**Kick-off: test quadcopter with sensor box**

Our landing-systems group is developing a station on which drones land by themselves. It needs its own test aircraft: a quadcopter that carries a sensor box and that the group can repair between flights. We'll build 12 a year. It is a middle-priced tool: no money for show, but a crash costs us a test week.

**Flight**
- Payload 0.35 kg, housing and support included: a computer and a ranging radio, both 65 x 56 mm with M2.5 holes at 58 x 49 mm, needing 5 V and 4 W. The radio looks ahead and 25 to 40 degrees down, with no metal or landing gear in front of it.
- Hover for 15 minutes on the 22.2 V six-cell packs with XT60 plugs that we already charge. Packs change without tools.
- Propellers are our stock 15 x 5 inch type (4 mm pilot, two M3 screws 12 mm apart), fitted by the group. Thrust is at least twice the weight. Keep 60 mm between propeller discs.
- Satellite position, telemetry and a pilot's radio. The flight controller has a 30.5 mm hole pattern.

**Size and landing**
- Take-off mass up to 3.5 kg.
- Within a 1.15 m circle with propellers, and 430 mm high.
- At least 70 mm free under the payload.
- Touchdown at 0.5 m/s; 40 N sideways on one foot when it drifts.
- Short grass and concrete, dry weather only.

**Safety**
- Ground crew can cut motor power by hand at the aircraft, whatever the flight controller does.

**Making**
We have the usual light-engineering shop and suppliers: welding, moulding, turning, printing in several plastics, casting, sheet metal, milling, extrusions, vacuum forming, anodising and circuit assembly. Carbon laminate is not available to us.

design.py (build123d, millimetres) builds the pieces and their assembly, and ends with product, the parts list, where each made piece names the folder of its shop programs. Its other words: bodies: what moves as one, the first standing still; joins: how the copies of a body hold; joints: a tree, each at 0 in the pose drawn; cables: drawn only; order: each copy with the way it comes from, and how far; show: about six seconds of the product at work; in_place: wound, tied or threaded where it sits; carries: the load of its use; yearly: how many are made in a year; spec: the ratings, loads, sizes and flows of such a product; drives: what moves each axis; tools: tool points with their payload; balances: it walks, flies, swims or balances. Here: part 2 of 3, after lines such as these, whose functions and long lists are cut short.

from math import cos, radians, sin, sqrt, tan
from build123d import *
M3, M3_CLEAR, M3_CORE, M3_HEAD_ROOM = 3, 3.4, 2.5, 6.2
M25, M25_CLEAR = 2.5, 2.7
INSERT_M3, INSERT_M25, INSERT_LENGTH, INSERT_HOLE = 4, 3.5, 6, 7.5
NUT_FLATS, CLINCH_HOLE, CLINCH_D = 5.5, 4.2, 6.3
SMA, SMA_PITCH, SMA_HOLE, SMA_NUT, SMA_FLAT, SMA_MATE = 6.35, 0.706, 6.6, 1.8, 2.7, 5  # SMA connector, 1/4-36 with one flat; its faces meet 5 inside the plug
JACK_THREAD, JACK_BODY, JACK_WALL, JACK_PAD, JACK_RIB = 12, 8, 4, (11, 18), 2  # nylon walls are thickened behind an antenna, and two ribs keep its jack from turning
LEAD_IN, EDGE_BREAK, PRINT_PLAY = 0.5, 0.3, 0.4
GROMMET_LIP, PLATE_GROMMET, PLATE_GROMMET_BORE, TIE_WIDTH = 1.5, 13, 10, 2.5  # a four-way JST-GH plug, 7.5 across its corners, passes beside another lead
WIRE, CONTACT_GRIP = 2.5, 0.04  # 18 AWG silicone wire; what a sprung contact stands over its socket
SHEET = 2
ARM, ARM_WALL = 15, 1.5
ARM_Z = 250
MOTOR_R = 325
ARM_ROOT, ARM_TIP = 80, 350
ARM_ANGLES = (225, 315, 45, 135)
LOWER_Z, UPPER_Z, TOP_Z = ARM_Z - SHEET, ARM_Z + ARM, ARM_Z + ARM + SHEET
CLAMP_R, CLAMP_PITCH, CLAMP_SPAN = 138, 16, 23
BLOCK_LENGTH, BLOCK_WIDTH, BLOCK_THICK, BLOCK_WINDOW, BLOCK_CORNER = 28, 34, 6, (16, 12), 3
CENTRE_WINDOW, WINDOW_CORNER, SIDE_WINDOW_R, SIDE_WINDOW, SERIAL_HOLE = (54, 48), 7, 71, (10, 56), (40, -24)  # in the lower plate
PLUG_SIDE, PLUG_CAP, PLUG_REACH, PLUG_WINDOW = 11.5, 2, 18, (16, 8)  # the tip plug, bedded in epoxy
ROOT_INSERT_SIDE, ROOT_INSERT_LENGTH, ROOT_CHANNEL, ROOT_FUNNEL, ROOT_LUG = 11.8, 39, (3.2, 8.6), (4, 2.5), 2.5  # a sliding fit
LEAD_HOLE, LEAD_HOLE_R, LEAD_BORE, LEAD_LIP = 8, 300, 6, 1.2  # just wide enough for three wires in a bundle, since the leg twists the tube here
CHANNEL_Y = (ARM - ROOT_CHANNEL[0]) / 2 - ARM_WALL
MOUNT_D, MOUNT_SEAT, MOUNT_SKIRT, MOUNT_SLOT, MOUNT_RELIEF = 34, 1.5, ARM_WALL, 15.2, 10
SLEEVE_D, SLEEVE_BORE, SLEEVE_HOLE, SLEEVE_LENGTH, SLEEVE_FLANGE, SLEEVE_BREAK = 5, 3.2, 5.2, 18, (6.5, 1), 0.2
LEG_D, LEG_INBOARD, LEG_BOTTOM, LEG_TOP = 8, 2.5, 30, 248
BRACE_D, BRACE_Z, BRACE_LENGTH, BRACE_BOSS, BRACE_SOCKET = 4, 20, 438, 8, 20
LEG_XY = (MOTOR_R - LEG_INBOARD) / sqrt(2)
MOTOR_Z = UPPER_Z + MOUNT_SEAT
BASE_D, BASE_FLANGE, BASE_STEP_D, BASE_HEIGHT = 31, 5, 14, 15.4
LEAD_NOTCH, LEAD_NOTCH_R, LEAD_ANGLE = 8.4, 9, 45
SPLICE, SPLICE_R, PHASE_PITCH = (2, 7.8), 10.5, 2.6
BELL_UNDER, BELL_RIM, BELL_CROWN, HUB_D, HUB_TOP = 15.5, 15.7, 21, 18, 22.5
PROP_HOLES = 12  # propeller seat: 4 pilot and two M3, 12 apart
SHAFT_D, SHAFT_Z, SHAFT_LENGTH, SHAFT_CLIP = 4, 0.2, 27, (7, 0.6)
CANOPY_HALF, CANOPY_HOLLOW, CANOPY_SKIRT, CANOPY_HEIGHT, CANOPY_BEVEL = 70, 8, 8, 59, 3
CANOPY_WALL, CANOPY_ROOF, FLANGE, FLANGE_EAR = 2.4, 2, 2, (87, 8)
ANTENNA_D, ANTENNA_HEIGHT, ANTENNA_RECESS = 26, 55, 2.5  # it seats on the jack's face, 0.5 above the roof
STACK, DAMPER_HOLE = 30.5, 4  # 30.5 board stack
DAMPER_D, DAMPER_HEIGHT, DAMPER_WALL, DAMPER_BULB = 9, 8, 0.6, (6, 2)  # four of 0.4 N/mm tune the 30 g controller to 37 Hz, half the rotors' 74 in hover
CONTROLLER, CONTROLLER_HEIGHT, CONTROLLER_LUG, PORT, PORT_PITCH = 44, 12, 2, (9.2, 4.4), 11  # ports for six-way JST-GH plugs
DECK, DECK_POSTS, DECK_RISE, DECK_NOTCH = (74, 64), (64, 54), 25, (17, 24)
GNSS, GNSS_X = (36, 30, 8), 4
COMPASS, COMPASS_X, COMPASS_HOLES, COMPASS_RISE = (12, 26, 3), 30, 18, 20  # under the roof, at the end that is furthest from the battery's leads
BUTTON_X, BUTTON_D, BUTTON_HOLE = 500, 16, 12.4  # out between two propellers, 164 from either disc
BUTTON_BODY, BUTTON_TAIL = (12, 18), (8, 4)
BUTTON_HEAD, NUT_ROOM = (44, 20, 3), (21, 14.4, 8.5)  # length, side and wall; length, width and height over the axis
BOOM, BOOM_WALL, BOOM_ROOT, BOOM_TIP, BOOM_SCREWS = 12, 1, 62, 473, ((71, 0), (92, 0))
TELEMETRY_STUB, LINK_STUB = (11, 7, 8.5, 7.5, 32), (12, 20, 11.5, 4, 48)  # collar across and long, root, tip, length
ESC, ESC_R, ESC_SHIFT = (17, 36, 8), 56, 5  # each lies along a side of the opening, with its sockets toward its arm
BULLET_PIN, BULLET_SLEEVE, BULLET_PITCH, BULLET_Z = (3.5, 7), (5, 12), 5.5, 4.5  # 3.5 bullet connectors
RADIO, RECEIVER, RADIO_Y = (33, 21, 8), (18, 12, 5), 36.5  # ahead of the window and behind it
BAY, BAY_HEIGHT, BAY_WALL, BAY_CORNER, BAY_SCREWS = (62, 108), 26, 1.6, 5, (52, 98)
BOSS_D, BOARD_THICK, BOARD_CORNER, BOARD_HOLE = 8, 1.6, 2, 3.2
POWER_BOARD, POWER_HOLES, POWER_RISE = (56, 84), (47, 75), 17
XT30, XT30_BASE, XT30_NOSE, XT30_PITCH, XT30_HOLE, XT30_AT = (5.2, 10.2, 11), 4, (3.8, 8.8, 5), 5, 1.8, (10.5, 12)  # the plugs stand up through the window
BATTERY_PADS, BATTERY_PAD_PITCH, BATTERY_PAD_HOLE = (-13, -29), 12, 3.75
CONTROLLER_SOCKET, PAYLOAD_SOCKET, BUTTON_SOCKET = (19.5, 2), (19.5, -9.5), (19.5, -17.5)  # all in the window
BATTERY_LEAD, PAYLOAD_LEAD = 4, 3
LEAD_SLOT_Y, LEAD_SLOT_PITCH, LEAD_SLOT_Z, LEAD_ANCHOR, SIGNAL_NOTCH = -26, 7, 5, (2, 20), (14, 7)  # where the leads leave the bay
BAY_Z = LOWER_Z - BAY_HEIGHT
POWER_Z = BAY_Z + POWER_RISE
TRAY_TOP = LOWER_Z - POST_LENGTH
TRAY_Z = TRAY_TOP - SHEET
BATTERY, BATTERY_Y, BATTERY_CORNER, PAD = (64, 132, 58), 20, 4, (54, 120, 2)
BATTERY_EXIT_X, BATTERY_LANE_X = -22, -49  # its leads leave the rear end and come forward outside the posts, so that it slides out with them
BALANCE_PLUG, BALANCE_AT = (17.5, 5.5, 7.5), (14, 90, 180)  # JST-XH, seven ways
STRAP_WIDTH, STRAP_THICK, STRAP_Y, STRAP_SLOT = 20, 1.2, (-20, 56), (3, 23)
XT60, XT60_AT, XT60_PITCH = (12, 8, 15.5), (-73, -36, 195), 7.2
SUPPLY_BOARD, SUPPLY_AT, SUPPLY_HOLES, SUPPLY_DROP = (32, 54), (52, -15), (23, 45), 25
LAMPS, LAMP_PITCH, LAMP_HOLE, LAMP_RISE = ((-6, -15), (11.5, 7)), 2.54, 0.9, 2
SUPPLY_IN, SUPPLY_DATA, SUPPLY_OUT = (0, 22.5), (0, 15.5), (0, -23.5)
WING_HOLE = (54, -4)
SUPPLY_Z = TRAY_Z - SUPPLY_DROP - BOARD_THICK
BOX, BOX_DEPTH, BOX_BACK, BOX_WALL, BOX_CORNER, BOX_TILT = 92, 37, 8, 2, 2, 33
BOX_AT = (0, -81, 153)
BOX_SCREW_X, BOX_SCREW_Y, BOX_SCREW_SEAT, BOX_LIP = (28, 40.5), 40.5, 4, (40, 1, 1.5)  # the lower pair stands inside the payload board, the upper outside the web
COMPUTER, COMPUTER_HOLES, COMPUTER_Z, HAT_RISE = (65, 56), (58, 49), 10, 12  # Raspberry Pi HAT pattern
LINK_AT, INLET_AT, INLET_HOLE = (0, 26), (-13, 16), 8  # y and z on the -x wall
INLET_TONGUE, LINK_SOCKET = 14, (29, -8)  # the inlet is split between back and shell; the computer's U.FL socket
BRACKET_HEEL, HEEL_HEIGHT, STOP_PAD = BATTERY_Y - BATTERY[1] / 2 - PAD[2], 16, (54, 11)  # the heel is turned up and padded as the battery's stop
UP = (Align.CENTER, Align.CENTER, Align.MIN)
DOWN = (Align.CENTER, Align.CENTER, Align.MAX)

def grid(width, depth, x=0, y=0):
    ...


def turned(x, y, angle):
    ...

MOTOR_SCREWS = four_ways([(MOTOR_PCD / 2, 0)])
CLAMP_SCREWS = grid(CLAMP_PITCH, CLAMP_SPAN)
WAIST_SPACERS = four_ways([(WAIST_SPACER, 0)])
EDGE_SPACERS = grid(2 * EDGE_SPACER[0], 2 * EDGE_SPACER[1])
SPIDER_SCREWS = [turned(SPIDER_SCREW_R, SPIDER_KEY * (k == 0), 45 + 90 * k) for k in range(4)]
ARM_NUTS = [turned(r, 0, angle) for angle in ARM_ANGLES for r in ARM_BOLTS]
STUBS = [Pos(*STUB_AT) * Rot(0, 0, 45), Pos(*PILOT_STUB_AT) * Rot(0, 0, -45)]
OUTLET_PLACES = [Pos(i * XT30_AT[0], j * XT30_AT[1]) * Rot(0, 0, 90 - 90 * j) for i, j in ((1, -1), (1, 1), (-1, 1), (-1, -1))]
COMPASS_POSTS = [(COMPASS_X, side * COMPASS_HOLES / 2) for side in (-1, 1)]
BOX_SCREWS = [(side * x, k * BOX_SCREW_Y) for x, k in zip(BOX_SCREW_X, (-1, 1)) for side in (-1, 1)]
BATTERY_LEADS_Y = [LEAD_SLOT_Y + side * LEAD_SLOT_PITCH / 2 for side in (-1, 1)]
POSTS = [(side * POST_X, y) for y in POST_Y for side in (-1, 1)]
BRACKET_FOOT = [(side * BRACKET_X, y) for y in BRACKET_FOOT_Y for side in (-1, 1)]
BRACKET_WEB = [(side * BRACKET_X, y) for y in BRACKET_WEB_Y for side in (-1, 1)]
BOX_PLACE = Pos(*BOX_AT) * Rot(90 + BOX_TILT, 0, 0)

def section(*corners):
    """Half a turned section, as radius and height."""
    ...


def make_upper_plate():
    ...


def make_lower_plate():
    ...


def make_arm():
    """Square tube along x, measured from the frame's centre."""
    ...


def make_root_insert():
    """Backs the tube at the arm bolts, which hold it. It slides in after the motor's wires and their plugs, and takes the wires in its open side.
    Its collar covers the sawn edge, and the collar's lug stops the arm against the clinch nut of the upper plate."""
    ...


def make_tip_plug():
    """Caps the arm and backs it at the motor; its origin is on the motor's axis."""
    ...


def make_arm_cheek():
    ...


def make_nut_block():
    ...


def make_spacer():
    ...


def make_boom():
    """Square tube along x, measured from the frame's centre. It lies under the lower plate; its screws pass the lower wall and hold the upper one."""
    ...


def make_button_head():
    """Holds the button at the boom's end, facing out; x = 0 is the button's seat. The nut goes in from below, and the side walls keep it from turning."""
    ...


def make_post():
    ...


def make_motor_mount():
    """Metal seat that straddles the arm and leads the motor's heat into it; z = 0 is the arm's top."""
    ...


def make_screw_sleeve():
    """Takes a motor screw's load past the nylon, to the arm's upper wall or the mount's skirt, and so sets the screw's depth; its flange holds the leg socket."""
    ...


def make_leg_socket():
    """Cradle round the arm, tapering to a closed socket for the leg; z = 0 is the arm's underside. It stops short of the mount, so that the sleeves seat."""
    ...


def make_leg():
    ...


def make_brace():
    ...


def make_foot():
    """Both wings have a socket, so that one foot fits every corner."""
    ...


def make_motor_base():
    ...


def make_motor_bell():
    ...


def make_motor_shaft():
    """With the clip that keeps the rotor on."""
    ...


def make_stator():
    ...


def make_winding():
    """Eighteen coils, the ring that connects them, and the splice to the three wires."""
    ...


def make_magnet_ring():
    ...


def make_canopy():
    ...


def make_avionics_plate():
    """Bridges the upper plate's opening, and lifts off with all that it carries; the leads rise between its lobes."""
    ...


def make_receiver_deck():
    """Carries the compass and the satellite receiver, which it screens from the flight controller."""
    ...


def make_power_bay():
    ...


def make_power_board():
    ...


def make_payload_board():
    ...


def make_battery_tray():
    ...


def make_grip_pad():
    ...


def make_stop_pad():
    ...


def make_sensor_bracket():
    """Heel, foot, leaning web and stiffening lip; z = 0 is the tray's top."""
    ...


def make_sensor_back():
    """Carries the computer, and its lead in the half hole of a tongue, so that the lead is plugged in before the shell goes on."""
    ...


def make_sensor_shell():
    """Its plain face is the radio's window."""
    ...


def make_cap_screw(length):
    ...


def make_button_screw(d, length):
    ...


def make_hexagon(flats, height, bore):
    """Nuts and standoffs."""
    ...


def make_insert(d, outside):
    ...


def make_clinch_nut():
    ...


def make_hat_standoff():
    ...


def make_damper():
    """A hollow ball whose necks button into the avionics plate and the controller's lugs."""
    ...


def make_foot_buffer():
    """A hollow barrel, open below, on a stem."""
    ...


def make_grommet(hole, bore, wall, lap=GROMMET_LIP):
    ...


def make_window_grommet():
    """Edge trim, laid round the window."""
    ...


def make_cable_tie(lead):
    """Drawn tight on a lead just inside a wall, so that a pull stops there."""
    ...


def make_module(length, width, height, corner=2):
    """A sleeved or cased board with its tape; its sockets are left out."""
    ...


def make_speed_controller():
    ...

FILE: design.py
def make_bullet():
    """Sprung pin, and solder cup in its shrink sleeve; z = 0 is the socket's mouth."""
    with BuildPart() as bullet:
        Cylinder((BULLET_PIN[0] + CONTACT_GRIP) / 2, BULLET_PIN[1], align=DOWN)
        Cylinder(BULLET_SLEEVE[0] / 2, BULLET_SLEEVE[1], align=UP)
        ends = bullet.faces().sort_by(Axis.Z)
        chamfer(ends[0].edges() + ends[-1].edges(), LEAD_IN)
    return bullet.part


def make_compass():
    with BuildPart() as compass:
        with BuildSketch():
            RectangleRounded(*COMPASS[:2], 2)
        extrude(amount=BOARD_THICK)
        Box(8, 8, COMPASS[2], align=UP)
        with GridLocations(0, COMPASS_HOLES, 1, 2):
            Hole(BOARD_HOLE / 2)
    return compass.part


def make_flight_controller():
    with BuildPart() as controller:
        with BuildSketch():
            RectangleRounded(CONTROLLER, CONTROLLER, 4)
        extrude(amount=CONTROLLER_HEIGHT)
        chamfer(controller.faces().sort_by(Axis.Z)[-1].edges(), 1)
        with Locations(*[(x, y, CONTROLLER_HEIGHT) for x, y in grid(STACK, STACK)]):
            CounterBoreHole(DAMPER_HOLE / 2, 3.5, CONTROLLER_HEIGHT - CONTROLLER_LUG)
        with BuildSketch(Plane.XY.offset((CONTROLLER_HEIGHT - PORT[1]) / 2)), PolarLocations(CONTROLLER / 2, 4), GridLocations(0, PORT_PITCH, 1, 3):
            Rectangle(2, PORT[0])
        extrude(amount=PORT[1], mode=Mode.SUBTRACT)
    return controller.part


def make_sma_jack():
    """Right-angle bulkhead jack; z = 0 is the panel's inner face."""
    with BuildPart() as jack:
        Cylinder(SMA / 2, JACK_THREAD, align=UP)
        split(bisect_by=Plane.YZ.offset(-SMA_FLAT))
        Box(JACK_BODY, JACK_BODY, JACK_BODY, align=DOWN)
        with Locations(Plane((0, 0, -4.5), z_dir=(1, 0, 0))):
            Cylinder(1.8, 8, align=UP)
    return jack.part


def make_helical_antenna():
    with BuildPart() as antenna:
        Cylinder(ANTENNA_D / 2, ANTENNA_HEIGHT, align=UP)
        fillet(antenna.faces().sort_by(Axis.Z)[-1].edges(), 1.5)
        with BuildSketch(Plane.XY.offset(4)):
            Circle(ANTENNA_D)
            Circle(ANTENNA_D / 2 - 0.4, mode=Mode.SUBTRACT)
        extrude(amount=0.6, mode=Mode.SUBTRACT)
        Cylinder(5.5, ANTENNA_RECESS, align=UP, mode=Mode.SUBTRACT)
        Cylinder(SMA / 2, ANTENNA_RECESS + SMA_MATE, align=UP, mode=Mode.SUBTRACT)
    return antenna.part


def make_stub_antenna(collar_d, collar, root_d, tip_d, length):
    with BuildPart() as antenna:
        revolve(section((SMA / 2, 0), (collar_d / 2, 0), (collar_d / 2, collar), (root_d / 2, collar + 2), (tip_d / 2, length - 1.5), (tip_d / 2 - 1.2, length),
                        (0, length), (0, SMA_MATE), (SMA / 2, SMA_MATE)))
    return antenna.part


def make_safety_button():
    """Cap and body as one."""
    (body, depth), (tail, tail_length) = BUTTON_BODY, BUTTON_TAIL
    with BuildPart() as button:
        revolve(section((0, -depth - tail_length), (tail / 2, -depth - tail_length), (tail / 2, -depth), (body / 2, -depth), (body / 2, 0), (BUTTON_D / 2, 0), (BUTTON_D / 2, 0.6),
                        (BUTTON_D / 2 - 1.5, 1.5), (5, 1.5), (5, 0.8), (4.6, 0.8), (4.6, 1.5), (0, 1.5)))
    return button.part


def make_battery():
    with BuildPart() as battery:
        Box(*BATTERY, align=UP)
        fillet(battery.edges(), BATTERY_CORNER)
    return battery.part


def make_balance_plug():
    with BuildPart() as plug:
        Box(*BALANCE_PLUG, align=DOWN)
        chamfer(plug.faces().sort_by(Axis.Z)[0].edges(), LEAD_IN)
    return plug.part


def make_strap():
    """Round the battery and under the tray; z = 0 is the tray's underside."""
    height = SHEET + PAD[2] + BATTERY[2]
    with BuildPart() as strap:
        with BuildSketch(Plane.XZ):
            for grow, mode in ((STRAP_THICK, Mode.ADD), (0, Mode.SUBTRACT)):
                with BuildSketch(mode=mode) as side, Locations((0, height / 2)):
                    Rectangle(BATTERY[0] + 2 * grow, height + 2 * grow)
                    fillet(side.vertices().group_by(Axis.Y)[-1], BATTERY_CORNER + grow)
                    fillet(side.vertices().group_by(Axis.Y)[0], 0.5 + grow)
        extrude(amount=STRAP_WIDTH / 2, both=True)
    return strap.part


def make_xt60(nose):
    """The battery's half has a nose that enters the other's shroud."""
    with BuildPart() as plug:
        Box(*XT60, align=(Align.MIN, Align.CENTER, Align.CENTER))
        chamfer(plug.edges().filter_by(Axis.X).group_by(Axis.Z)[-1], 2)
        with BuildSketch(Plane.YZ):
            RectangleRounded(XT60[1] - 2, XT60[2] - 3, 2)
        extrude(amount=-7 if nose else 7, mode=Mode.ADD if nose else Mode.SUBTRACT)
    return plug.part


def make_xt30(socket):
    """The board's half has two pins and a nose; z = 0 is where the halves meet, and the bevelled end is minus."""
    with BuildPart() as plug:
        Box(*XT30[:2], XT30_BASE if socket else XT30[2], align=DOWN if socket else UP)
        chamfer(plug.edges().filter_by(Axis.Z).group_by(Axis.Y)[0], 1)
        with BuildSketch():
            RectangleRounded(*[size + CONTACT_GRIP * socket for size in XT30_NOSE[:2]], 1.8)
        extrude(amount=XT30_NOSE[2], mode=Mode.ADD if socket else Mode.SUBTRACT)
        if socket:
            with GridLocations(0, XT30_PITCH, 1, 2):
                Cylinder(XT30_HOLE / 2 - 0.05, XT30_BASE + 3, align=DOWN)
    return plug.part


def make_lamp():
    with BuildPart() as lamp:
        Cylinder(2.9, 1, align=UP)
        Cylinder(2.5, 6.1, align=UP)
        with Locations((0, 0, 6.1)):
            Sphere(2.5)
        with GridLocations(LAMP_PITCH, 0, 2, 1):
            Cylinder(LAMP_HOLE / 2 - 0.05, 4.5, align=DOWN)
    return lamp.part


def make_computer():
    with BuildPart() as computer:
        with BuildSketch():
            RectangleRounded(*COMPUTER, 3)
        extrude(amount=BOARD_THICK)
        with Locations(*grid(*COMPUTER_HOLES)):
            Hole(M25_CLEAR / 2)
        with Locations((0, 0, BOARD_THICK)):
            Box(15, 15, 2.5, align=UP)
        with Locations((0, COMPUTER_HOLES[1] / 2, BOARD_THICK)):
            Box(50, 5, 3.5, align=UP)
        with Locations((4 - COMPUTER[0] / 2, INLET_AT[0], BOARD_THICK)):
            Box(8, 10, 8, align=UP)
        with Locations((*LINK_SOCKET, BOARD_THICK)):
            Box(3, 3, 2.5, align=UP)
    return computer.part


def make_ranging_radio():
    with BuildPart() as radio:
        with BuildSketch():
            RectangleRounded(*COMPUTER, 3)
        extrude(amount=BOARD_THICK)
        with Locations(*grid(*COMPUTER_HOLES)):
            Hole(M25_CLEAR / 2)
        with Locations((0, COMPUTER_HOLES[1] / 2, 0)):
            Box(50, 5, HAT_RISE - 3.5, align=DOWN)
        with Locations((4, 0, BOARD_THICK)), GridLocations(22, 22, 2, 2):
            Box(16, 16, 4, align=UP)  # patch antennas
    return radio.part


# Places
FLIP = Rot(180, 0, 0)
ARMS = [Rot(0, 0, angle) for angle in ARM_ANGLES]
TIPS = [arm * Pos(MOTOR_R, 0, 0) for arm in ARMS]
MOTORS = [tip * Pos(0, 0, MOTOR_Z) for tip in TIPS]
CLAMPS = [arm * Pos(CLAMP_R, 0, 0) for arm in ARMS]
SIDES = [arm * Rot(0, 0, 45) for arm in ARMS]
ESCS = [side * Pos(ESC_R, ESC_SHIFT, ARM_Z) for side in SIDES]
BULLETS = [esc * Pos(k * BULLET_PITCH, -ESC[1] / 2, BULLET_Z) * Rot(90, 0, 0) for esc in ESCS for k in (-1, 0, 1)]
AXIS_Z, BOOM_Z = ARM_Z + ARM / 2, LOWER_Z - BOOM / 2
SPIDER_TOP, PAD_Z, NOTCH_Z, TIE_X = TOP_Z + SHEET, POWER_Z + BOARD_THICK, BAY_Z + LEAD_SLOT_Z, BAY_WALL - BAY[0] / 2
CONTROLLER_Z, DECK_Z, ROOF_Z, BATTERY_Z = SPIDER_TOP + DAMPER_HEIGHT, SPIDER_TOP + DECK_RISE, TOP_Z + CANOPY_HEIGHT, TRAY_TOP + PAD[2]
OUTLETS = [place * Pos(0, 0, PAD_Z + XT30_BASE) for place in OUTLET_PLACES]
COMPASS_Z, SLEEVE_Z, STUB_SEAT = DECK_Z + SHEET + COMPASS_RISE, UPPER_Z - MOUNT_SKIRT - SLEEVE_LENGTH, Pos(0, 0, JACK_THREAD - SMA_MATE)
HAT_Z = COMPUTER_Z + BOARD_THICK + HAT_RISE
JACKS = [Pos(0, 0, ROOF_Z - JACK_WALL), STUBS[0] * Pos(0, 0, ARM_Z) * FLIP,
         BOX_PLACE * Pos(JACK_WALL - BOX / 2, *LINK_AT) * Rot(0, -90, 0) * Rot(0, 0, -90), STUBS[1] * Pos(0, 0, ARM_Z) * FLIP]


def at(points, z, base=Location(), down=False):
    """Places for screws and the like; down turns them over."""
    return [base * Pos(x, y, z) * (FLIP if down else Location()) for x, y in points]


def each(places, shape):
    return [place * shape for place in places]


if __name__ == "__main__":
    long_screw, screw_6, screw_8 = make_cap_screw(25), make_button_screw(M3, 6), make_button_screw(M3, 8)
    clinch_nut, insert = make_clinch_nut(), make_insert(M3, INSERT_M3)
    assembly = Compound(children=[
        Pos(0, 0, LOWER_Z) * make_lower_plate(),  # Lower plate-1
        Pos(0, 0, UPPER_Z) * make_upper_plate(),  # Upper plate-1
        Pos(0, 0, LOWER_Z) * make_window_grommet(),  # Window grommet-1
        *each(at([SERIAL_HOLE], LOWER_Z) + at([WING_HOLE], TRAY_Z), make_grommet(PLATE_GROMMET, PLATE_GROMMET_BORE, SHEET)),  # Plate grommet
        *each(at(SPIDER_SCREWS, UPPER_Z, down=True), clinch_nut),  # Clinch nut
        *each([arm * Pos(0, 0, AXIS_Z) for arm in ARMS], make_arm()),  # Arm
        *each([arm * Pos(ARM_ROOT, 0, AXIS_Z) for arm in ARMS], make_root_insert()),  # Root insert
        *each([tip * Pos(0, 0, AXIS_Z) for tip in TIPS], make_tip_plug()),  # Tip plug
        *each([arm * Pos(LEAD_HOLE_R, ARM / 2, AXIS_Z) * Rot(90, 0, 0) for arm in ARMS], make_grommet(LEAD_HOLE, LEAD_BORE, ARM_WALL, LEAD_LIP)),  # Arm grommet
        *each([clamp * Pos(0, side * CLAMP_SPAN / 2, ARM_Z) for clamp in CLAMPS for side in (-1, 1)], make_arm_cheek()),  # Arm cheek
        *each([clamp * Pos(0, 0, LOWER_Z - BLOCK_THICK) for clamp in CLAMPS], make_nut_block()),  # Nut block
        *each([p for clamp in CLAMPS for p in at(CLAMP_SCREWS, TOP_Z, clamp)], long_screw),  # Clamp screw
        *each(at(ARM_NUTS, TOP_Z), long_screw),  # Arm bolt
        *each(at(ARM_NUTS, LOWER_Z, down=True), clinch_nut),  # Arm nut
        *each(at(WAIST_SPACERS + EDGE_SPACERS, ARM_Z), make_spacer()),  # Spacer
        *each(at(WAIST_SPACERS + EDGE_SPACERS, LOWER_Z, down=True) + at(EDGE_SPACERS, TOP_Z), screw_6),  # Spacer screw
        *each([tip * Pos(0, 0, UPPER_Z) for tip in TIPS], make_motor_mount()),  # Motor mount
        *each([tip * Pos(0, 0, ARM_Z) for tip in TIPS], make_leg_socket()),  # Leg socket
        *each([p for tip in TIPS for p in at(MOTOR_SCREWS, SLEEVE_Z, tip)], make_screw_sleeve()),  # Screw sleeve
        *each([p for tip in TIPS for p in at(MOTOR_SCREWS, SLEEVE_Z, tip, down=True)], long_screw),  # Motor screw
        *each([tip * Pos(-LEG_INBOARD, 0, LEG_BOTTOM) for tip in TIPS], make_leg()),  # Leg
        *each([tip * Pos(-LEG_INBOARD, 0, 0) * Rot(0, 0, -45) for tip in TIPS], make_foot()),  # Foot
        *each([tip * Pos(-LEG_INBOARD, 0, 0) for tip in TIPS], make_foot_buffer()),  # Foot buffer
        *each([Pos(side * LEG_XY, 0, BRACE_Z) * Rot(90, 0, 0) for side in (-1, 1)], make_brace()),  # Brace
        *each(MOTORS, make_motor_base()),  # Motor base
        *each(MOTORS, make_stator()),  # Stator
        *each(MOTORS, make_winding()),  # Winding
        *each(MOTORS, make_motor_bell()),  # Motor bell
        *each(MOTORS, make_magnet_ring()),  # Magnet ring
        *each([motor * Pos(0, 0, SHAFT_Z) for motor in MOTORS], make_motor_shaft()),  # Motor shaft
        *each(ESCS, make_speed_controller()),  # Speed controller
        *each(BULLETS, make_bullet()),  # Motor plug
        Pos(0, -RADIO_Y, ARM_Z) * make_module(*RADIO),  # Telemetry radio-1
        Pos(0, RADIO_Y, ARM_Z) * make_module(*RECEIVER),  # Pilot receiver-1
        *each(at(BOOM_SCREWS, ARM_Z), clinch_nut),  # Boom nut
        Pos(0, 0, BOOM_Z) * make_boom(),  # Boom-1
        *each(at(BOOM_SCREWS, LOWER_Z - BOOM_WALL, down=True), screw_6),  # Boom screw
        Pos(BUTTON_X, 0, BOOM_Z) * make_button_head(),  # Button head-1
        Pos(BUTTON_X, 0, BOOM_Z) * Rot(0, 90, 0) * make_safety_button(),  # Safety button-1
        Pos(BUTTON_X - BUTTON_HEAD[2], 0, BOOM_Z) * Rot(0, -90, 0) * make_hexagon(14, 2, BUTTON_BODY[0]),  # Button nut-1
        Pos(0, 0, TOP_Z) * make_avionics_plate(),  # Avionics plate-1
        *each(at(SPIDER_SCREWS, SPIDER_TOP), screw_6),  # Avionics screw
        *each(at(grid(STACK, STACK), SPIDER_TOP), make_damper()),  # Damper
        Pos(0, 0, CONTROLLER_Z) * make_flight_controller(),  # Flight controller-1
        *each(at(grid(*DECK_POSTS), SPIDER_TOP), make_hexagon(NUT_FLATS, DECK_RISE, M3)),  # Deck standoff
        *each(at(grid(*DECK_POSTS), TOP_Z, down=True) + at(grid(*DECK_POSTS), DECK_Z + SHEET), screw_8),  # Deck screw
        Pos(0, 0, DECK_Z) * make_receiver_deck(),  # Receiver deck-1
        Pos(GNSS_X, 0, DECK_Z + SHEET) * make_module(*GNSS),  # Satellite receiver-1
        *each(at(COMPASS_POSTS, DECK_Z + SHEET), make_hexagon(NUT_FLATS, COMPASS_RISE, M3)),  # Compass standoff
        Pos(COMPASS_X, 0, COMPASS_Z) * make_compass(),  # Compass-1
        *each(at(COMPASS_POSTS, DECK_Z, down=True) + at(COMPASS_POSTS, COMPASS_Z + BOARD_THICK), screw_8),  # Compass screw
        Pos(0, 0, TOP_Z) * make_canopy(),  # Canopy-1
        *each(at(WAIST_SPACERS, TOP_Z + FLANGE), make_button_screw(M3, 10)),  # Canopy screw
        *each(JACKS, make_sma_jack()),  # Antenna jack
        *each([jack * Pos(0, 0, wall) for jack, wall in zip(JACKS, (JACK_WALL, SHEET, JACK_WALL, SHEET))], make_hexagon(8, SMA_NUT, SMA)),  # Jack nut
        JACKS[0] * STUB_SEAT * Pos(0, 0, -ANTENNA_RECESS) * make_helical_antenna(),  # Helical antenna-1
        JACKS[1] * STUB_SEAT * make_stub_antenna(*TELEMETRY_STUB),  # Telemetry antenna-1
        JACKS[2] * STUB_SEAT * make_stub_antenna(*LINK_STUB),  # Link antenna-1
        JACKS[3] * STUB_SEAT * make_stub_antenna(*TELEMETRY_STUB),  # Pilot antenna-1
        Pos(0, 0, BAY_Z) * make_power_bay(),  # Power bay-1
        *each(at(grid(*BAY_SCREWS), LOWER_Z) + at(grid(*POWER_HOLES), POWER_Z), insert),  # Bay insert
        *each(at(grid(*BAY_SCREWS), ARM_Z) + at(grid(*POWER_HOLES), PAD_Z), screw_6),  # Bay screw
        Pos(0, 0, POWER_Z) * make_power_board(),  # Power board-1
        *each(OUTLETS, make_xt30(True)),  # Controller socket
        *each(OUTLETS, make_xt30(False)),  # Controller plug
        *each([Pos(TIE_X, y, NOTCH_Z) * FLIP for y in BATTERY_LEADS_Y], make_cable_tie(BATTERY_LEAD)),  # Bay tie
        *each(at(POSTS, TRAY_TOP), make_post()),  # Post
        *each(at(POSTS, ARM_Z) + at(POSTS, TRAY_Z, down=True), screw_8),  # Post screw
        Pos(0, 0, TRAY_Z) * make_battery_tray(),  # Battery tray-1
        Pos(0, BATTERY_Y, TRAY_TOP) * make_grip_pad(),  # Grip pad-1
        Pos(0, BATTERY_Y, BATTERY_Z) * make_battery(),  # Battery-1
        *each([Pos(0, y, TRAY_Z) for y in STRAP_Y], make_strap()),  # Battery strap
        Pos(*XT60_AT) * make_xt60(True),  # Battery plug-1
        Pos(*BALANCE_AT) * make_balance_plug(),  # Balance plug-1
        Pos(*XT60_AT) * Rot(0, 0, 180) * make_xt60(False),  # Power plug-1
        *each(at(grid(*SUPPLY_HOLES, *SUPPLY_AT), TRAY_Z - SUPPLY_DROP), make_hexagon(NUT_FLATS, SUPPLY_DROP, M3)),  # Board standoff
        *each(at(grid(*SUPPLY_HOLES, *SUPPLY_AT), TRAY_TOP) + at(grid(*SUPPLY_HOLES, *SUPPLY_AT), SUPPLY_Z, down=True), screw_8),  # Board screw
        Pos(*SUPPLY_AT, SUPPLY_Z) * make_payload_board(),  # Payload board-1
        *each(at(LAMPS, SUPPLY_Z + BOARD_THICK + LAMP_RISE, Pos(*SUPPLY_AT)), make_lamp()),  # Green lamp
        Pos(0, 0, TRAY_TOP) * make_sensor_bracket(),  # Sensor bracket-1
        Pos(0, BRACKET_HEEL, TRAY_TOP + HEEL_HEIGHT - STOP_PAD[1] / 2) * Rot(-90, 0, 0) * make_stop_pad(),  # Stop pad-1
        *each(at(BRACKET_FOOT, TRAY_TOP + SHEET), screw_6),  # Bracket bolt
        *each(at(BRACKET_FOOT, TRAY_Z, down=True), clinch_nut),  # Bracket nut
        BOX_PLACE * make_sensor_back(),  # Sensor back-1
        BOX_PLACE * make_sensor_shell(),  # Sensor shell-1
        *each(at(BRACKET_WEB, 0, BOX_PLACE, down=True) + at(BOX_SCREWS, BOX_BACK, BOX_PLACE, down=True), insert),  # Box insert
        *each(at(BRACKET_WEB, -SHEET, BOX_PLACE, down=True), screw_6),  # Web screw
        *each(at(BOX_SCREWS, BOX_SCREW_SEAT, BOX_PLACE, down=True), screw_8),  # Box screw
        *each(at(grid(*COMPUTER_HOLES), COMPUTER_Z, BOX_PLACE), make_insert(M25, INSERT_M25)),  # Computer insert
        BOX_PLACE * Pos(0, 0, COMPUTER_Z) * make_computer(),  # Payload computer-1
        *each(at(grid(*COMPUTER_HOLES), COMPUTER_Z + BOARD_THICK, BOX_PLACE), make_hat_standoff()),  # Radio standoff
        BOX_PLACE * Pos(0, 0, HAT_Z) * make_ranging_radio(),  # Ranging radio-1
        *each(at(grid(*COMPUTER_HOLES), HAT_Z + BOARD_THICK, BOX_PLACE), make_button_screw(M25, 6)),  # Radio screw
        BOX_PLACE * Pos(-BOX / 2, *INLET_AT) * Rot(0, 90, 0) * make_grommet(INLET_HOLE, 4, BOX_WALL),  # Box grommet-1
        BOX_PLACE * Pos(BOX_WALL + GROMMET_LIP - BOX / 2, *INLET_AT) * Rot(-90, 0, 0) * make_cable_tie(PAYLOAD_LEAD),  # Box tie-1
    ])


# Cables
def cable(d, colour, points, base=Location()):
    """Points are x, y, z and the direction there."""
    turn = Location((0, 0, 0), base.orientation)
    return {"d": d, "finish": {"black": "black rubber", "red": "#b5281e rubber", "white": "#e4e4e0 rubber"}[colour], "through": [["frame", list((base * Pos(*p[:3])).position), list((turn * Pos(*p[3:])).position.normalized())] for p in points]}


def along(place, x, y, z):
    return list((Location((0, 0, 0), place.orientation) * Pos(x, y, z)).position)


def carried(base, points):
    turn = Location((0, 0, 0), base.orientation)
    return [(*(base * Pos(*p[:3])).position, *(turn * Pos(*p[3:])).position) for p in points]


PORT_R, PORT_Z, RISER_R = CONTROLLER / 2 - 1, CONTROLLER_Z + CONTROLLER_HEIGHT / 2, 42
PLUG_Z, SIDE_PLUG_Z, SUPPLY_PLUG_Z, ESC_Z = PAD_Z + 4.5, PAD_Z + 2, SUPPLY_Z + BOARD_THICK + 4.5, ARM_Z + ESC[2] / 2
BATTERY_REAR = BATTERY_Y + BATTERY[1] / 2


def to_controller(side, port):
    """Up between two lobes of the avionics plate and into a socket of the flight controller."""
    y = port * PORT_PITCH
    return carried(Rot(0, 0, side), [(RISER_R, y, TOP_Z, 0, 0, 1), (RISER_R - 14, y, PORT_Z, -1, 0, 0), (PORT_R, y, PORT_Z, -1, 0, 0)])


def phase_wire(n, k):
    """One of a motor's three wires: abreast in its notch, bundled in the grommet, one above another in the arm, and with a bow of slack before its plug."""
    z, row, slant = MOTOR_Z + BASE_FLANGE / 2, k * PHASE_PITCH, k * PHASE_PITCH / sqrt(2)
    level, bundle = AXIS_Z + k * WIRE, turned(WIRE / sqrt(3), 0, 120 * k)
    plug = (ESC_R + k * BULLET_PITCH, ESC_SHIFT - ESC[1] / 2 - BULLET_SLEEVE[1], ARM_Z + BULLET_Z)
    return cable(WIRE, "black", carried(TIPS[n], [
        (*turned(SPLICE_R + SPLICE[0] / 2, row, LEAD_ANGLE), z, 1, 1, 0), (*turned(BASE_D / 2, row, LEAD_ANGLE), z, 1, 1, 0), (14.5 - row, 20.5, z - 0.5, 0, 1, -0.1),
        (2, 32 - slant, z - 4 + slant, -1, 0, -0.25), (-19 + bundle[0], 21, level + 1.5, -0.6, -0.8, -0.2),
        (LEAD_HOLE_R - MOTOR_R + bundle[0], ARM / 2 - 0.5, AXIS_Z + bundle[1], 0, -1, 0), (-36, -2.5 - bundle[0], level, -1, 0, 0)])
        + carried(ARMS[n], [(ARM_ROOT + ROOT_INSERT_LENGTH + 10, CHANNEL_Y, level, -1, 0, 0), (ARM_ROOT - PLUG_CAP, CHANNEL_Y, level, -1, 0, 0)])
        + carried(SIDES[n], [(50 + 2 * k, -40, level - 0.5, -0.1, 1, -0.1), (*plug, 0, 1, 0)]))


def controller_leads(n):
    end, leads = ESC_SHIFT + ESC[1] / 2, []
    for colour, pole in (("black", -1), ("red", 1)):
        pin = (OUTLETS[n] * Pos(0, pole * XT30_PITCH / 2, XT30[2])).position
        row = pole * XT30_PITCH / 2 * (1 if n % 2 else -1)
        bend = (SIDES[n] * Pos(45, end + 11 + row, AXIS_Z)).position
        way = Vector(pin.X - bend.X, pin.Y - bend.Y).normalized()
        leads.append(cable(WIRE, colour, carried(SIDES[n], [(ESC_R + row, end, ESC_Z, 0, 1, 0)])
                           + [(*bend, *along(SIDES[n], -1, -0.1, 0.2)), (*(pin - way * 8 + Vector(0, 0, 7.5)), *way), (*pin, 0, 0, -1)]))
    return [*leads, cable(1.2, "white", carried(SIDES[n], [(ESC_R - 4, PORT_PITCH, ARM_Z + ESC[2], -1, 0, 0.6)]) + to_controller(ARM_ANGLES[n] + 45, 1))]


def battery_leads(side, colour):
    """The pack's lead, and the aircraft's, which is soldered into the power board from below."""
    x, y, z = XT60_AT[0], XT60_AT[1], XT60_AT[2] + side * XT60_PITCH / 2
    turn, slot_y = (BATTERY_EXIT_X - BATTERY_LANE_X) / 2, BATTERY_LEADS_Y[side > 0]
    return [cable(BATTERY_LEAD, colour, [(BATTERY_EXIT_X, BATTERY_REAR, z, 0, 1, 0), (BATTERY_EXIT_X - turn, BATTERY_REAR + turn + 2, z, -1, 0, 0), (BATTERY_LANE_X, BATTERY_REAR, z, 0, -1, 0),
                                         (BATTERY_LANE_X, y + 3 * BATTERY_LEAD, z, 0, -1, 0), (x + XT60[0], y, z, -1, 0, 0)]),
            cable(BATTERY_LEAD, "black", [(x - XT60[0], y, z, -1, 0, 0), (x - XT60[0] - (NOTCH_Z - z) / 2, (y + slot_y) / 2, (z + NOTCH_Z) / 2, 0, (slot_y - y) / 40, 1),
                                          (x - XT60[0], slot_y, NOTCH_Z, 1, 0, 0), (TIE_X + TIE_WIDTH, slot_y, NOTCH_Z, 1, 0, 0),
                                          (BATTERY_PADS[0], BATTERY_PADS[1] + side * BATTERY_PAD_PITCH / 2, POWER_Z, 0, 0, 1)])]


def on_supply(socket):
    return SUPPLY_AT[0] + socket[0], SUPPLY_AT[1] + socket[1]


# Product
def copies(name, first, last=None):
    return [f"{name}-{n}" for n in (range(first, last + 1) if last else range(1, first + 1))]


def put(names, way, travel):
    return {"put": [names] if isinstance(names, str) else names, "from": list(way), "travel": travel}


def thread(d, start, end, male=False, at=(0, 0)):
    return {"male": male, "d": d, "pitch": {M3: 0.5, M25: 0.45, SMA: SMA_PITCH, 12: 0.75}[d], "from": [*at, start], "to": [*at, end]}


def made(name, material, finish):
    return {name: {"folder": name.lower().replace(" ", "_"), "material": material, "finish": finish}}


def bought(name, finish, grams, **more):
    return {"bought": name, "finish": finish, "grams": grams, **more}


ABOVE, BELOW = (0, 0, 1), (0, 0, -1)
ROTORS = ("front right rotor", "front left rotor", "rear left rotor", "rear right rotor")
BOX_FACE, BOX_REAR, BOX_LEFT = along(BOX_PLACE, 0, 0, 1), along(BOX_PLACE, 0, 0, -1), (-1, 0, 0)
MOTOR = "brushless outrunner motor 4006, 380 rpm/V, 22.2 V 16 A, balanced, with 18 AWG leads"
MOTOR_PARTS = ("Motor base", "Stator", "Winding", "Motor bell", "Magnet ring", "Motor shaft")
BLACK_ANODISED, BLACK_NYLON, BLACK_STEEL = "#222226 anodised aluminium", "#1d1d20 plastic", "blackened steel"


def arm_steps(n):
    """One arm, stacked upside down on its motor. The wires go through grommet, side hole and open root, where their plugs are soldered on, before grommet and insert are pushed home.
    The arm then slides into the closed frame as far as its stop, where the plates hold it until its bolts are in."""
    arm, sleeves = ARMS[n - 1], copies("Screw sleeve", 4 * n - 3, 4 * n)
    return [{"group": f"arm {n}", "steps": [
        {"put": [f"{part}-{n}" for part in MOTOR_PARTS]},
        put(f"Motor mount-{n}", BELOW, 10),
        {"group": f"tube {n}", "steps": [{"put": [f"Arm-{n}"]}, put(f"Tip plug-{n}", along(arm, 1, 0, 0), 50)]},
        put(f"@tube {n}", BELOW, 10),
        {"group": f"socket {n}", "steps": [{"put": [f"Leg socket-{n}"]}, put(sleeves[1::2], BELOW, 55)]},
        put(f"@socket {n}", BELOW, 20),
        put(sleeves[::2], BELOW, 55),
        put(copies("Motor screw", 4 * n - 3, 4 * n), BELOW, 60),
        put(f"Arm grommet-{n}", along(arm, 0, 1, 0), 10),
        put(f"Root insert-{n}", along(arm, -1, 0, 0), 45)]},
        put(f"@arm {n}", along(arm, 1, 0, 0), 90),
        put(copies("Arm bolt", 2 * n - 1, 2 * n), ABOVE, 30),
        put(f"Nut block-{n}", BELOW, 15),
        put(copies("Clamp screw", 4 * n - 3, 4 * n), ABOVE, 30)]


def skid_steps(name, brace, front, rear):
    """Glued on the bench, then into its two sockets."""
    return [{"group": name, "steps": [{"put": [f"Brace-{brace}"]}, put(f"Foot-{front}", (0, -1, 0), 25), put(f"Foot-{rear}", (0, 1, 0), 25),
                                      put([f"Leg-{front}", f"Leg-{rear}"], ABOVE, 45), put([f"Foot buffer-{front}", f"Foot buffer-{rear}"], BELOW, 12)]},
            put("@" + name, BELOW, 40)]


product = {
    "name": "Test quadcopter with sensor box",
    "yearly": 12,
    "pieces": {
        **made("Upper plate", "aluminium 6061-T6", BLACK_ANODISED),
        **made("Lower plate", "aluminium 6061-T6", BLACK_ANODISED),
        **made("Arm", "aluminium 6061-T6", BLACK_ANODISED),
        **made("Boom", "aluminium 6061-T6", BLACK_ANODISED),
        **made("Button head", "PA12", BLACK_NYLON),
        **made("Root insert", "PA12", BLACK_NYLON),
        **made("Tip plug", "PA12", BLACK_NYLON),
        **made("Arm cheek", "PA12", BLACK_NYLON),
        **made("Nut block", "aluminium 6061-T6", BLACK_ANODISED),
        **made("Spacer", "aluminium 6061-T6", BLACK_ANODISED),
        **made("Motor mount", "aluminium 6061-T6", BLACK_ANODISED),
        **made("Screw sleeve", "aluminium 6061-T6", BLACK_ANODISED),
        **made("Leg socket", "PA12", BLACK_NYLON),
        **made("Leg", "aluminium 7075-T6", BLACK_ANODISED),
        **made("Foot", "PA12", "#2b2e36 plastic"),
        **made("Brace", "aluminium 7075-T6", BLACK_ANODISED),
        **made("Canopy", "PA12", "#2e303a plastic"),
        **made("Avionics plate", "aluminium 6061-T6", BLACK_ANODISED),
        **made("Receiver deck", "aluminium 6061-T6", "aluminium"),
        **made("Power bay", "PA12", BLACK_NYLON),
        **made("Power board", "FR4", "green plastic"),
        **made("Post", "aluminium 6061-T6", BLACK_ANODISED),
        **made("Battery tray", "aluminium 6061-T6", BLACK_ANODISED),
        **made("Grip pad", "rubber EPDM", "black rubber"),
        **made("Stop pad", "rubber EPDM", "black rubber"),
        **made("Payload board", "FR4", "green plastic"),
        **made("Sensor bracket", "aluminium 5052-H32", "aluminium"),
        **made("Sensor back", "PA12", BLACK_NYLON),
        **made("Sensor shell", "PA12", BLACK_NYLON),
        "Motor base": bought(MOTOR, BLACK_ANODISED, 11, threads=[thread(M3, 0, BASE_FLANGE, at=screw) for screw in MOTOR_SCREWS]),
        "Stator": bought(MOTOR, "steel", 24),
        "Winding": bought(MOTOR, "copper", 16),
        "Motor bell": bought(MOTOR, BLACK_ANODISED, 10, threads=[thread(M3, HUB_TOP, BELL_UNDER, at=(side * PROP_HOLES / 2, 0)) for side in (-1, 1)]),
        "Magnet ring": bought(MOTOR, BLACK_STEEL, 18),
        "Motor shaft": bought(MOTOR, "stainless steel", 3),
        "Motor plug": bought("bullet connector 3.5 mm, male, 30 A, in shrink sleeve", "black plastic", 0.7),
        "Speed controller": bought("brushless speed controller 22.2 V 30 A with bullet sockets, on thermal tape", "black plastic", 14),
        "Flight controller": bought("flight controller 5 V 2 W with gyroscopes, accelerometers and barometer, 30.5 mount", "#3a3a3e plastic", 30),
        "Satellite receiver": bought("RTK satellite receiver 5 V 0.7 W, on foam tape", "#b02a22 plastic", 18),
        "Compass": bought("three-axis magnetometer module 5 V 0.05 W", "green plastic", 2),
        "Telemetry radio": bought("telemetry radio 868 MHz 5 V 0.5 W, on foam tape", "black plastic", 14),
        "Pilot receiver": bought("radio control receiver 2.4 GHz 5 V 0.3 W with U.FL antenna socket, on foam tape", "black plastic", 4),
        "Safety button": bought("flat latching push button switch M12, 36 V 2 A, with potted lead", "stainless steel", 7, threads=[thread(12, 0, -8, True)]),
        "Button nut": bought("panel nut M12 x 0.75", "steel", 1, threads=[thread(12, 0, 2)]),
        "Helical antenna": bought("active multi-band helical antenna 26 x 55, SMA", "#2a2b33 plastic", 18, threads=[thread(SMA, ANTENNA_RECESS, ANTENNA_RECESS + SMA_MATE)]),
        "Telemetry antenna": bought("stub antenna 868 MHz, SMA", "black plastic", 6, threads=[thread(SMA, 0, SMA_MATE)]),
        "Link antenna": bought("stub antenna 2.4 GHz, SMA", "#33353d plastic", 7, threads=[thread(SMA, 0, SMA_MATE)]),
        "Pilot antenna": bought("stub dipole antenna 2.4 GHz, SMA", "black plastic", 6, threads=[thread(SMA, 0, SMA_MATE)]),
        "Antenna jack": bought("SMA right-angle bulkhead jack", "nickel", 4, threads=[thread(SMA, 0, JACK_THREAD, True)]),
        "Jack nut": bought("SMA panel nut 1/4-36", "nickel", 0.4, threads=[thread(SMA, 0, SMA_NUT)]),

        # A flight pack has no cut-off board, which would drop the aircraft: the charger watches its cells by the balance lead
        "Battery": bought("lithium polymer flight battery 6S 22.2 V 5.5 Ah 25 C with balance lead", "#1e3a63 plastic", 800),
        "Balance plug": bought("JST-XH balance connector, seven ways", "white plastic", 0.8),
        "Battery plug": bought("XT60 connector, female, 60 A", "#c07a36 plastic", 4),
        "Power plug": bought("XT60 connector, male, 60 A", "#c07a36 plastic", 4),
        "Controller socket": bought("XT30UPB board connector, female, 30 A", "#e0b020 plastic", 1),
        "Controller plug": bought("XT30U connector, male, 30 A", "#e0b020 plastic", 1),
        "Battery strap": bought("hook and loop strap 20 x 300", "black fabric", 5, material="fabric"),
        "Green lamp": bought("LED 5 mm green 2.1 V 20 mA", "#35e07a plastic", 0.3),
        "Payload computer": bought("single-board computer 65 x 56, 5 V 3 W, with 2.4 GHz radio and U.FL antenna socket", "green plastic", 29),
        "Ranging radio": bought("ultra-wideband ranging radio HAT 65 x 56, 5 V 1 W", "#1f4f8f plastic", 32),
        "Damper": bought("hollow silicone damping ball 9 x 8 for 4 holes, 30 Shore A, 0.4 N/mm", "blue rubber", 0.3, material="silicone"),
        "Foot buffer": bought("hollow rubber buffer 18 x 15 with stem, 6 N/mm over 10 mm", "black rubber", 2.6, material="rubber EPDM"),
        "Compass standoff": bought("nylon standoff M3 x 20, female both ends", "white plastic", 0.6, material="PA6", threads=[thread(M3, 0, COMPASS_RISE)]),
        "Compass screw": bought("nylon button head screw M3 x 8", "white plastic", 0.1, material="PA6", threads=[thread(M3, 0, -8, True)]),
        "Deck standoff": bought("nylon standoff M3 x 25, female both ends", "white plastic", 0.7, material="PA6", threads=[thread(M3, 0, DECK_RISE)]),
        "Board standoff": bought("aluminium standoff M3 x 25, female both ends", "aluminium", 1.3, material="aluminium 6061-T6", threads=[thread(M3, 0, SUPPLY_DROP)]),
        "Radio standoff": bought("brass standoff M2.5 x 12, male and female", "brass", 2, material="brass C360", threads=[thread(M25, 0, -6, True), thread(M25, HAT_RISE, HAT_RISE - 7)]),
        "Arm grommet": bought("rubber grommet for an 8 hole, bore 6", "black rubber", 0.3, material="rubber EPDM"),
        "Plate grommet": bought("rubber grommet for a 13 hole, bore 10", "black rubber", 0.5, material="rubber EPDM"),
        "Window grommet": bought("rubber grommet strip for 2 sheet, 190 long", "black rubber", 3, material="rubber EPDM"),
        "Box grommet": bought("slit rubber grommet for an 8 hole, bore 4", "black rubber", 0.4, material="rubber EPDM"),
        "Bay tie": bought("cable tie 2.5 x 100", "black plastic", 0.1, material="PA6"),
        "Box tie": bought("cable tie 2.5 x 100", "black plastic", 0.1, material="PA6"),
        **{name: {"bought": size, "finish": BLACK_STEEL, "material": "stainless steel 304"} for size, names in {
            "ISO4762 M3x25": ("Clamp screw", "Arm bolt", "Motor screw"),
            "ISO7380 M3x6": ("Spacer screw", "Avionics screw", "Bay screw", "Web screw", "Bracket bolt", "Boom screw"),
            "ISO7380 M3x8": ("Deck screw", "Post screw", "Board screw", "Box screw"),
            "ISO7380 M3x10": ("Canopy screw",),
            "ISO7380 M2.5x6": ("Radio screw",)}.items() for name in names},
        **{name: {"bought": "CLINCH M3"} for name in ("Clinch nut", "Arm nut", "Bracket nut", "Boom nut")},
        "Bay insert": {"bought": "INSERT M3x6"},
        "Box insert": {"bought": "INSERT M3x6"},
        "Computer insert": {"bought": "INSERT M2.5x6"},
    },
    "bodies": {"frame": ["Lower plate-1"],
               **{name: [f"{part}-{n}" for part in MOTOR_PARTS[3:]] for n, name in enumerate(ROTORS, 1)}},
    "joins": [
        # Epoxy in the arms' tips, the sockets, the feet and the button head; rubber cement on the buffers' stems
        *[[f"{a}-{n}", f"{b}-{n}", "glue"] for n in range(1, 5) for a, b in (("Tip plug", "Arm"), ("Leg", "Foot"), ("Leg", "Leg socket"), ("Foot buffer", "Foot"))],
        *[[f"Brace-{brace}", f"Foot-{foot}", "glue"] for brace, foot in ((1, 1), (1, 4), (2, 2), (2, 3))],
        ["Button head-1", "Boom-1", "glue"],
        # The sleeves beside each arm are pressed in as far as their flanges
        *[[f"Screw sleeve-{n}", f"Leg socket-{(n + 3) // 4}", "press"] for n in range(2, 17, 2)],
        # The clinch nuts' teeth bite into the anodised plates
        *[[name, plate, "press"] for nut, count, plate in (("Clinch nut", 4, "Upper plate-1"), ("Arm nut", 8, "Lower plate-1"), ("Bracket nut", 4, "Battery tray-1"), ("Boom nut", 2, "Lower plate-1")) for name in copies(nut, count)],
        # Double-sided tape, which peels off for a change
        *[[name, "Lower plate-1", "glue"] for name in (*copies("Speed controller", 4), "Telemetry radio-1", "Pilot receiver-1")],
        ["Satellite receiver-1", "Receiver deck-1", "glue"], ["Grip pad-1", "Battery tray-1", "glue"], ["Stop pad-1", "Sensor bracket-1", "glue"],
        # Plugs hold by their sprung contacts and part by hand
        ["Battery plug-1", "Power plug-1", "press"], *[[f"Controller plug-{n}", f"Controller socket-{n}", "press"] for n in range(1, 5)],
        *[[f"Motor plug-{n}", f"Speed controller-{(n + 2) // 3}", "press"] for n in range(1, 13)],
        # Knurled inserts, melted in with a hot tip
        *[[name, "Power bay-1", "press"] for name in copies("Bay insert", 8)],
        *[[name, "Sensor back-1", "press"] for name in copies("Box insert", 4) + copies("Computer insert", 4)],
        *[[name, "Sensor shell-1", "press"] for name in copies("Box insert", 5, 8)],
        # Boards and battery
        *[[name, "Payload board-1", "solder"] for name in copies("Green lamp", 2)],
        *[[name, "Power board-1", "solder"] for name in copies("Controller socket", 4)],
        *[[name, "Battery-1", "tie"] for name in copies("Battery strap", 2)],  # drawn tight and closed by hook and loop
    ],
    # Neighbours turn opposite ways. Each bell has the seat for a 15 x 5 inch propeller, which gives 7.8 N in hover and 19 N at 16 A
    "joints": [{"name": name, "type": "hinge", "on": "frame", "moves": name, "at": list(motor.position), "axis": [0, 0, (-1) ** n]} for n, (name, motor) in enumerate(zip(ROTORS, MOTORS))],
    "drives": [{"joint": name, "by": [f"Stator-{n}", f"Magnet ring-{n}"], "rated": 0.25, "peak": 0.4, "speed": 42000, "brake": False} for n, name in enumerate(ROTORS, 1)],
    "tools": [{"on": "Sensor bracket-1", "at": list(BOX_AT), "payload_kg": 0.35}],  # the sensor box is the payload
    "carries": [{"on": ["Sensor bracket-1"], "newtons": 10}, {"on": ["Battery tray-1"], "newtons": 24}],  # sensor box and battery at 3 g
    "balances": True,  # in flight; it stands on its legs without power
    # 22.2 V, 16 A in hover: battery, XT60 (the isolator), 12 AWG leads tied side by side, and the shunts on the power board.
    #   The flight controller reads the shunts on a 3.3 V input, holds the sum to the XT60's 60 A, and lands when the pack is down to 21 V. By the same reading
    #     it corrects the compass, which lies in 2 microtesla of these leads' field in hover. There is no main fuse, which would drop the aircraft.
    #   Motor rail: two MOSFETs on the power board, which conduct only while the safety button is latched in. Letting it out, or a break in its
    #     two-core lead, cuts all four drives without the flight controller, and leaves avionics and payload on. Its plug alone has three ways.
    #   Each motor, 16 A peak: its own 20 A fuse, XT30, 18 AWG leads, its 30 A speed controller, three bullet plugs, three 18 AWG phases inside the arm.
    #   Payload outlet, 0.2 A behind a 1 A fuse: two-core lead to the payload board.
    # 5 V, 0.7 A from the power board's converter, behind a 1 A fuse: six-core lead, with voltage and current signals, to the flight controller,
    #   which feeds the satellite receiver (and through it the compass and the antenna), telemetry radio and pilot receiver by their data leads.
    # 5 V, 0.8 A from the payload board: four-core lead, with the flight controller's serial line, to the computer and ranging radio.
    # Each speed controller has a signal pair from the flight controller, and stops its motor when the pilot says so or the signal fails.
    # No brakes, encoders or fans: the controllers sense the idle phase and brake electrically, and the lower plate takes their heat.
    # A lead of several cores is one cable here, and its latching JST-GH or coaxial plugs are left out
    "cables": [
        *battery_leads(1, "black"), *battery_leads(-1, "red"),
        *[phase_wire(n, k) for n in range(4) for k in (-1, 0, 1)],
        *[lead for n in range(4) for lead in controller_leads(n)],
        cable(3, "white", [(-8, BATTERY_REAR, 206, 0, 1, 0), (3, BATTERY_REAR + 11, 202, 1, 0, -0.6), (*BALANCE_AT, 0, 0, -1)]),
        cable(2.5, "red", [(*CONTROLLER_SOCKET, PLUG_Z, 0, 0, 1), (30, 1, 256.5, 1, 0, 0.3)] + to_controller(0, 0)),
        cable(1.5, "black", [(0, RADIO_Y, ARM_Z + RECEIVER[2], 0, 0, 1)] + to_controller(90, 0)),
        cable(2, "black", [(0, -RADIO_Y, ARM_Z + RADIO[2], 0, -0.5, 1)] + to_controller(270, 0)),
        cable(1.5, "black", [(BUTTON_X - BUTTON_BODY[1] - BUTTON_TAIL[1], 0, BOOM_Z, -1, 0, 0), (BOOM_ROOT, 0, BOOM_Z, -1, 0, 0),
                             (BAY[0] / 2, BUTTON_SOCKET[1], SIDE_PLUG_Z, -1, 0, 0), (BUTTON_SOCKET[0] + 2.5, BUTTON_SOCKET[1], SIDE_PLUG_Z, -1, 0, 0)]),
        cable(1.5, "black", [(GNSS_X - GNSS[0] / 2, 0, DECK_Z + 6, -1, 0, 0), (-31, 0, DECK_Z - 2, 0, 0, -1), (-PORT_R, 0, PORT_Z, 1, 0, 0)]),
        cable(1.5, "black", [(COMPASS_X, 0, COMPASS_Z, 0, 0, -1), (GNSS_X + GNSS[0] / 2, 0, DECK_Z + 8, -1, 0, 0)]),
        # The coaxial leads in canopy and sensor box lie in a loop, so that each cover can be laid aside
        cable(1.8, "black", carried(JACKS[0], [(8, 0, -4.5, 1, 0, 0), (17, 9, -6, 0, 1, -0.2), (4, 19, -8, -1, 0, 0), (-22, 0, -11, 0, -1, 0), (2, -29, -18, 1, 0, -0.2)])
              + [(12, -GNSS[1] / 2, DECK_Z + 6, 0, 1, 0)]),
        cable(1.2, "black", carried(JACKS[2], [(8, 0, -4.5, 1, 0, 0)])
              + carried(BOX_PLACE, [(-26, -32, HAT_Z + 4, 1, 0, 0), (24, -32, HAT_Z + 4, 1, 0, 0), (40, -18, HAT_Z - 4, 0, 1, -0.5),
                                    (LINK_SOCKET[0] + 1.5, LINK_SOCKET[1], COMPUTER_Z + BOARD_THICK + 1.8, -1, 0, 0)])),
        cable(1.8, "black", carried(JACKS[1], [(8, 0, -4.5, 1, 0, 0), (28, 0, -4.5, 1, 0, 0)]) + [(-34, -56, 261.5, 0.3, 1, 0), (-RADIO[0] / 2, -RADIO_Y, ARM_Z + 4.5, 1, 0, 0)]),
        cable(1.8, "black", carried(JACKS[3], [(8, 0, -4.5, 1, 0, 0), (28, 0, -4.5, 1, 0, 0)]) + [(-56, 35, 261.5, 1, -0.1, 0), (-31, 36, 253.5, 1, 0, -0.1),
                                                                                                     (-RECEIVER[0] / 2, RADIO_Y, ARM_Z + 2.5, 1, 0, 0)]),
        cable(2.5, "black", [(PAYLOAD_SOCKET[0] + 2.5, PAYLOAD_SOCKET[1], SIDE_PLUG_Z, 1, 0, 0), (BAY[0] / 2, PAYLOAD_SOCKET[1], SIDE_PLUG_Z, 1, 0, 0), (47, -11, 226, 0.1, 0, -1),
                             (WING_HOLE[0] - 1.3, WING_HOLE[1] + 0.5, TRAY_TOP - 1, 0, 0.1, -1), (*on_supply(SUPPLY_IN), SUPPLY_PLUG_Z, 0, 0, -1)]),
        cable(2, "black", [(*on_supply(SUPPLY_DATA), SUPPLY_PLUG_Z, 0, 0, 1), (WING_HOLE[0] + 1.3, WING_HOLE[1] - 0.5, TRAY_TOP - 1, 0, 0, 1), (49, -15, 210, -0.1, -0.2, 1),
                           (*SERIAL_HOLE, LOWER_Z + 1, 0, 0.2, 1)] + to_controller(0, -1)),
        cable(PAYLOAD_LEAD, "black", [(SUPPLY_AT[0], SUPPLY_AT[1] - SUPPLY_BOARD[1] / 2, SUPPLY_Z + 3.7, 0, -1, 0), (57, -56, 119, 0.1, -0.2, -1), (50, -66, 98, -0.6, -0.4, -0.7),
                                      (15, -78, 88, -1, -0.15, -0.05), (-42, -84, 90, -1, -0.1, 0.35), (-69, -87, 121, -0.1, 0, 1)]
              + carried(BOX_PLACE, [(-BOX / 2 - 10, *INLET_AT, 1, 0, 0), (-COMPUTER[0] / 2, *INLET_AT, 1, 0, 0)])),
    ],
    "order": [
        {"put": ["Lower plate-1"]},
        put(copies("Arm nut", 8), BELOW, 10),
        put(copies("Boom nut", 2), ABOVE, 10),
        put(["Window grommet-1", "Plate grommet-1", *copies("Spacer", 8), *copies("Arm cheek", 8)], ABOVE, 20),
        put(copies("Spacer screw", 8), BELOW, 15),
        put(copies("Post", 4), BELOW, 20),
        put(copies("Post screw", 4), ABOVE, 25),
        put(["Antenna jack-2", "Antenna jack-4"], ABOVE, 25),
        put(["Jack nut-2", "Jack nut-4"], BELOW, 15),
        {"group": "upper deck", "steps": [{"put": ["Upper plate-1"]}, put(copies("Clinch nut", 4), BELOW, 10)]},
        put("@upper deck", ABOVE, 25),
        put(copies("Spacer screw", 9, 12), ABOVE, 15),  # drawn tight once the arms are in
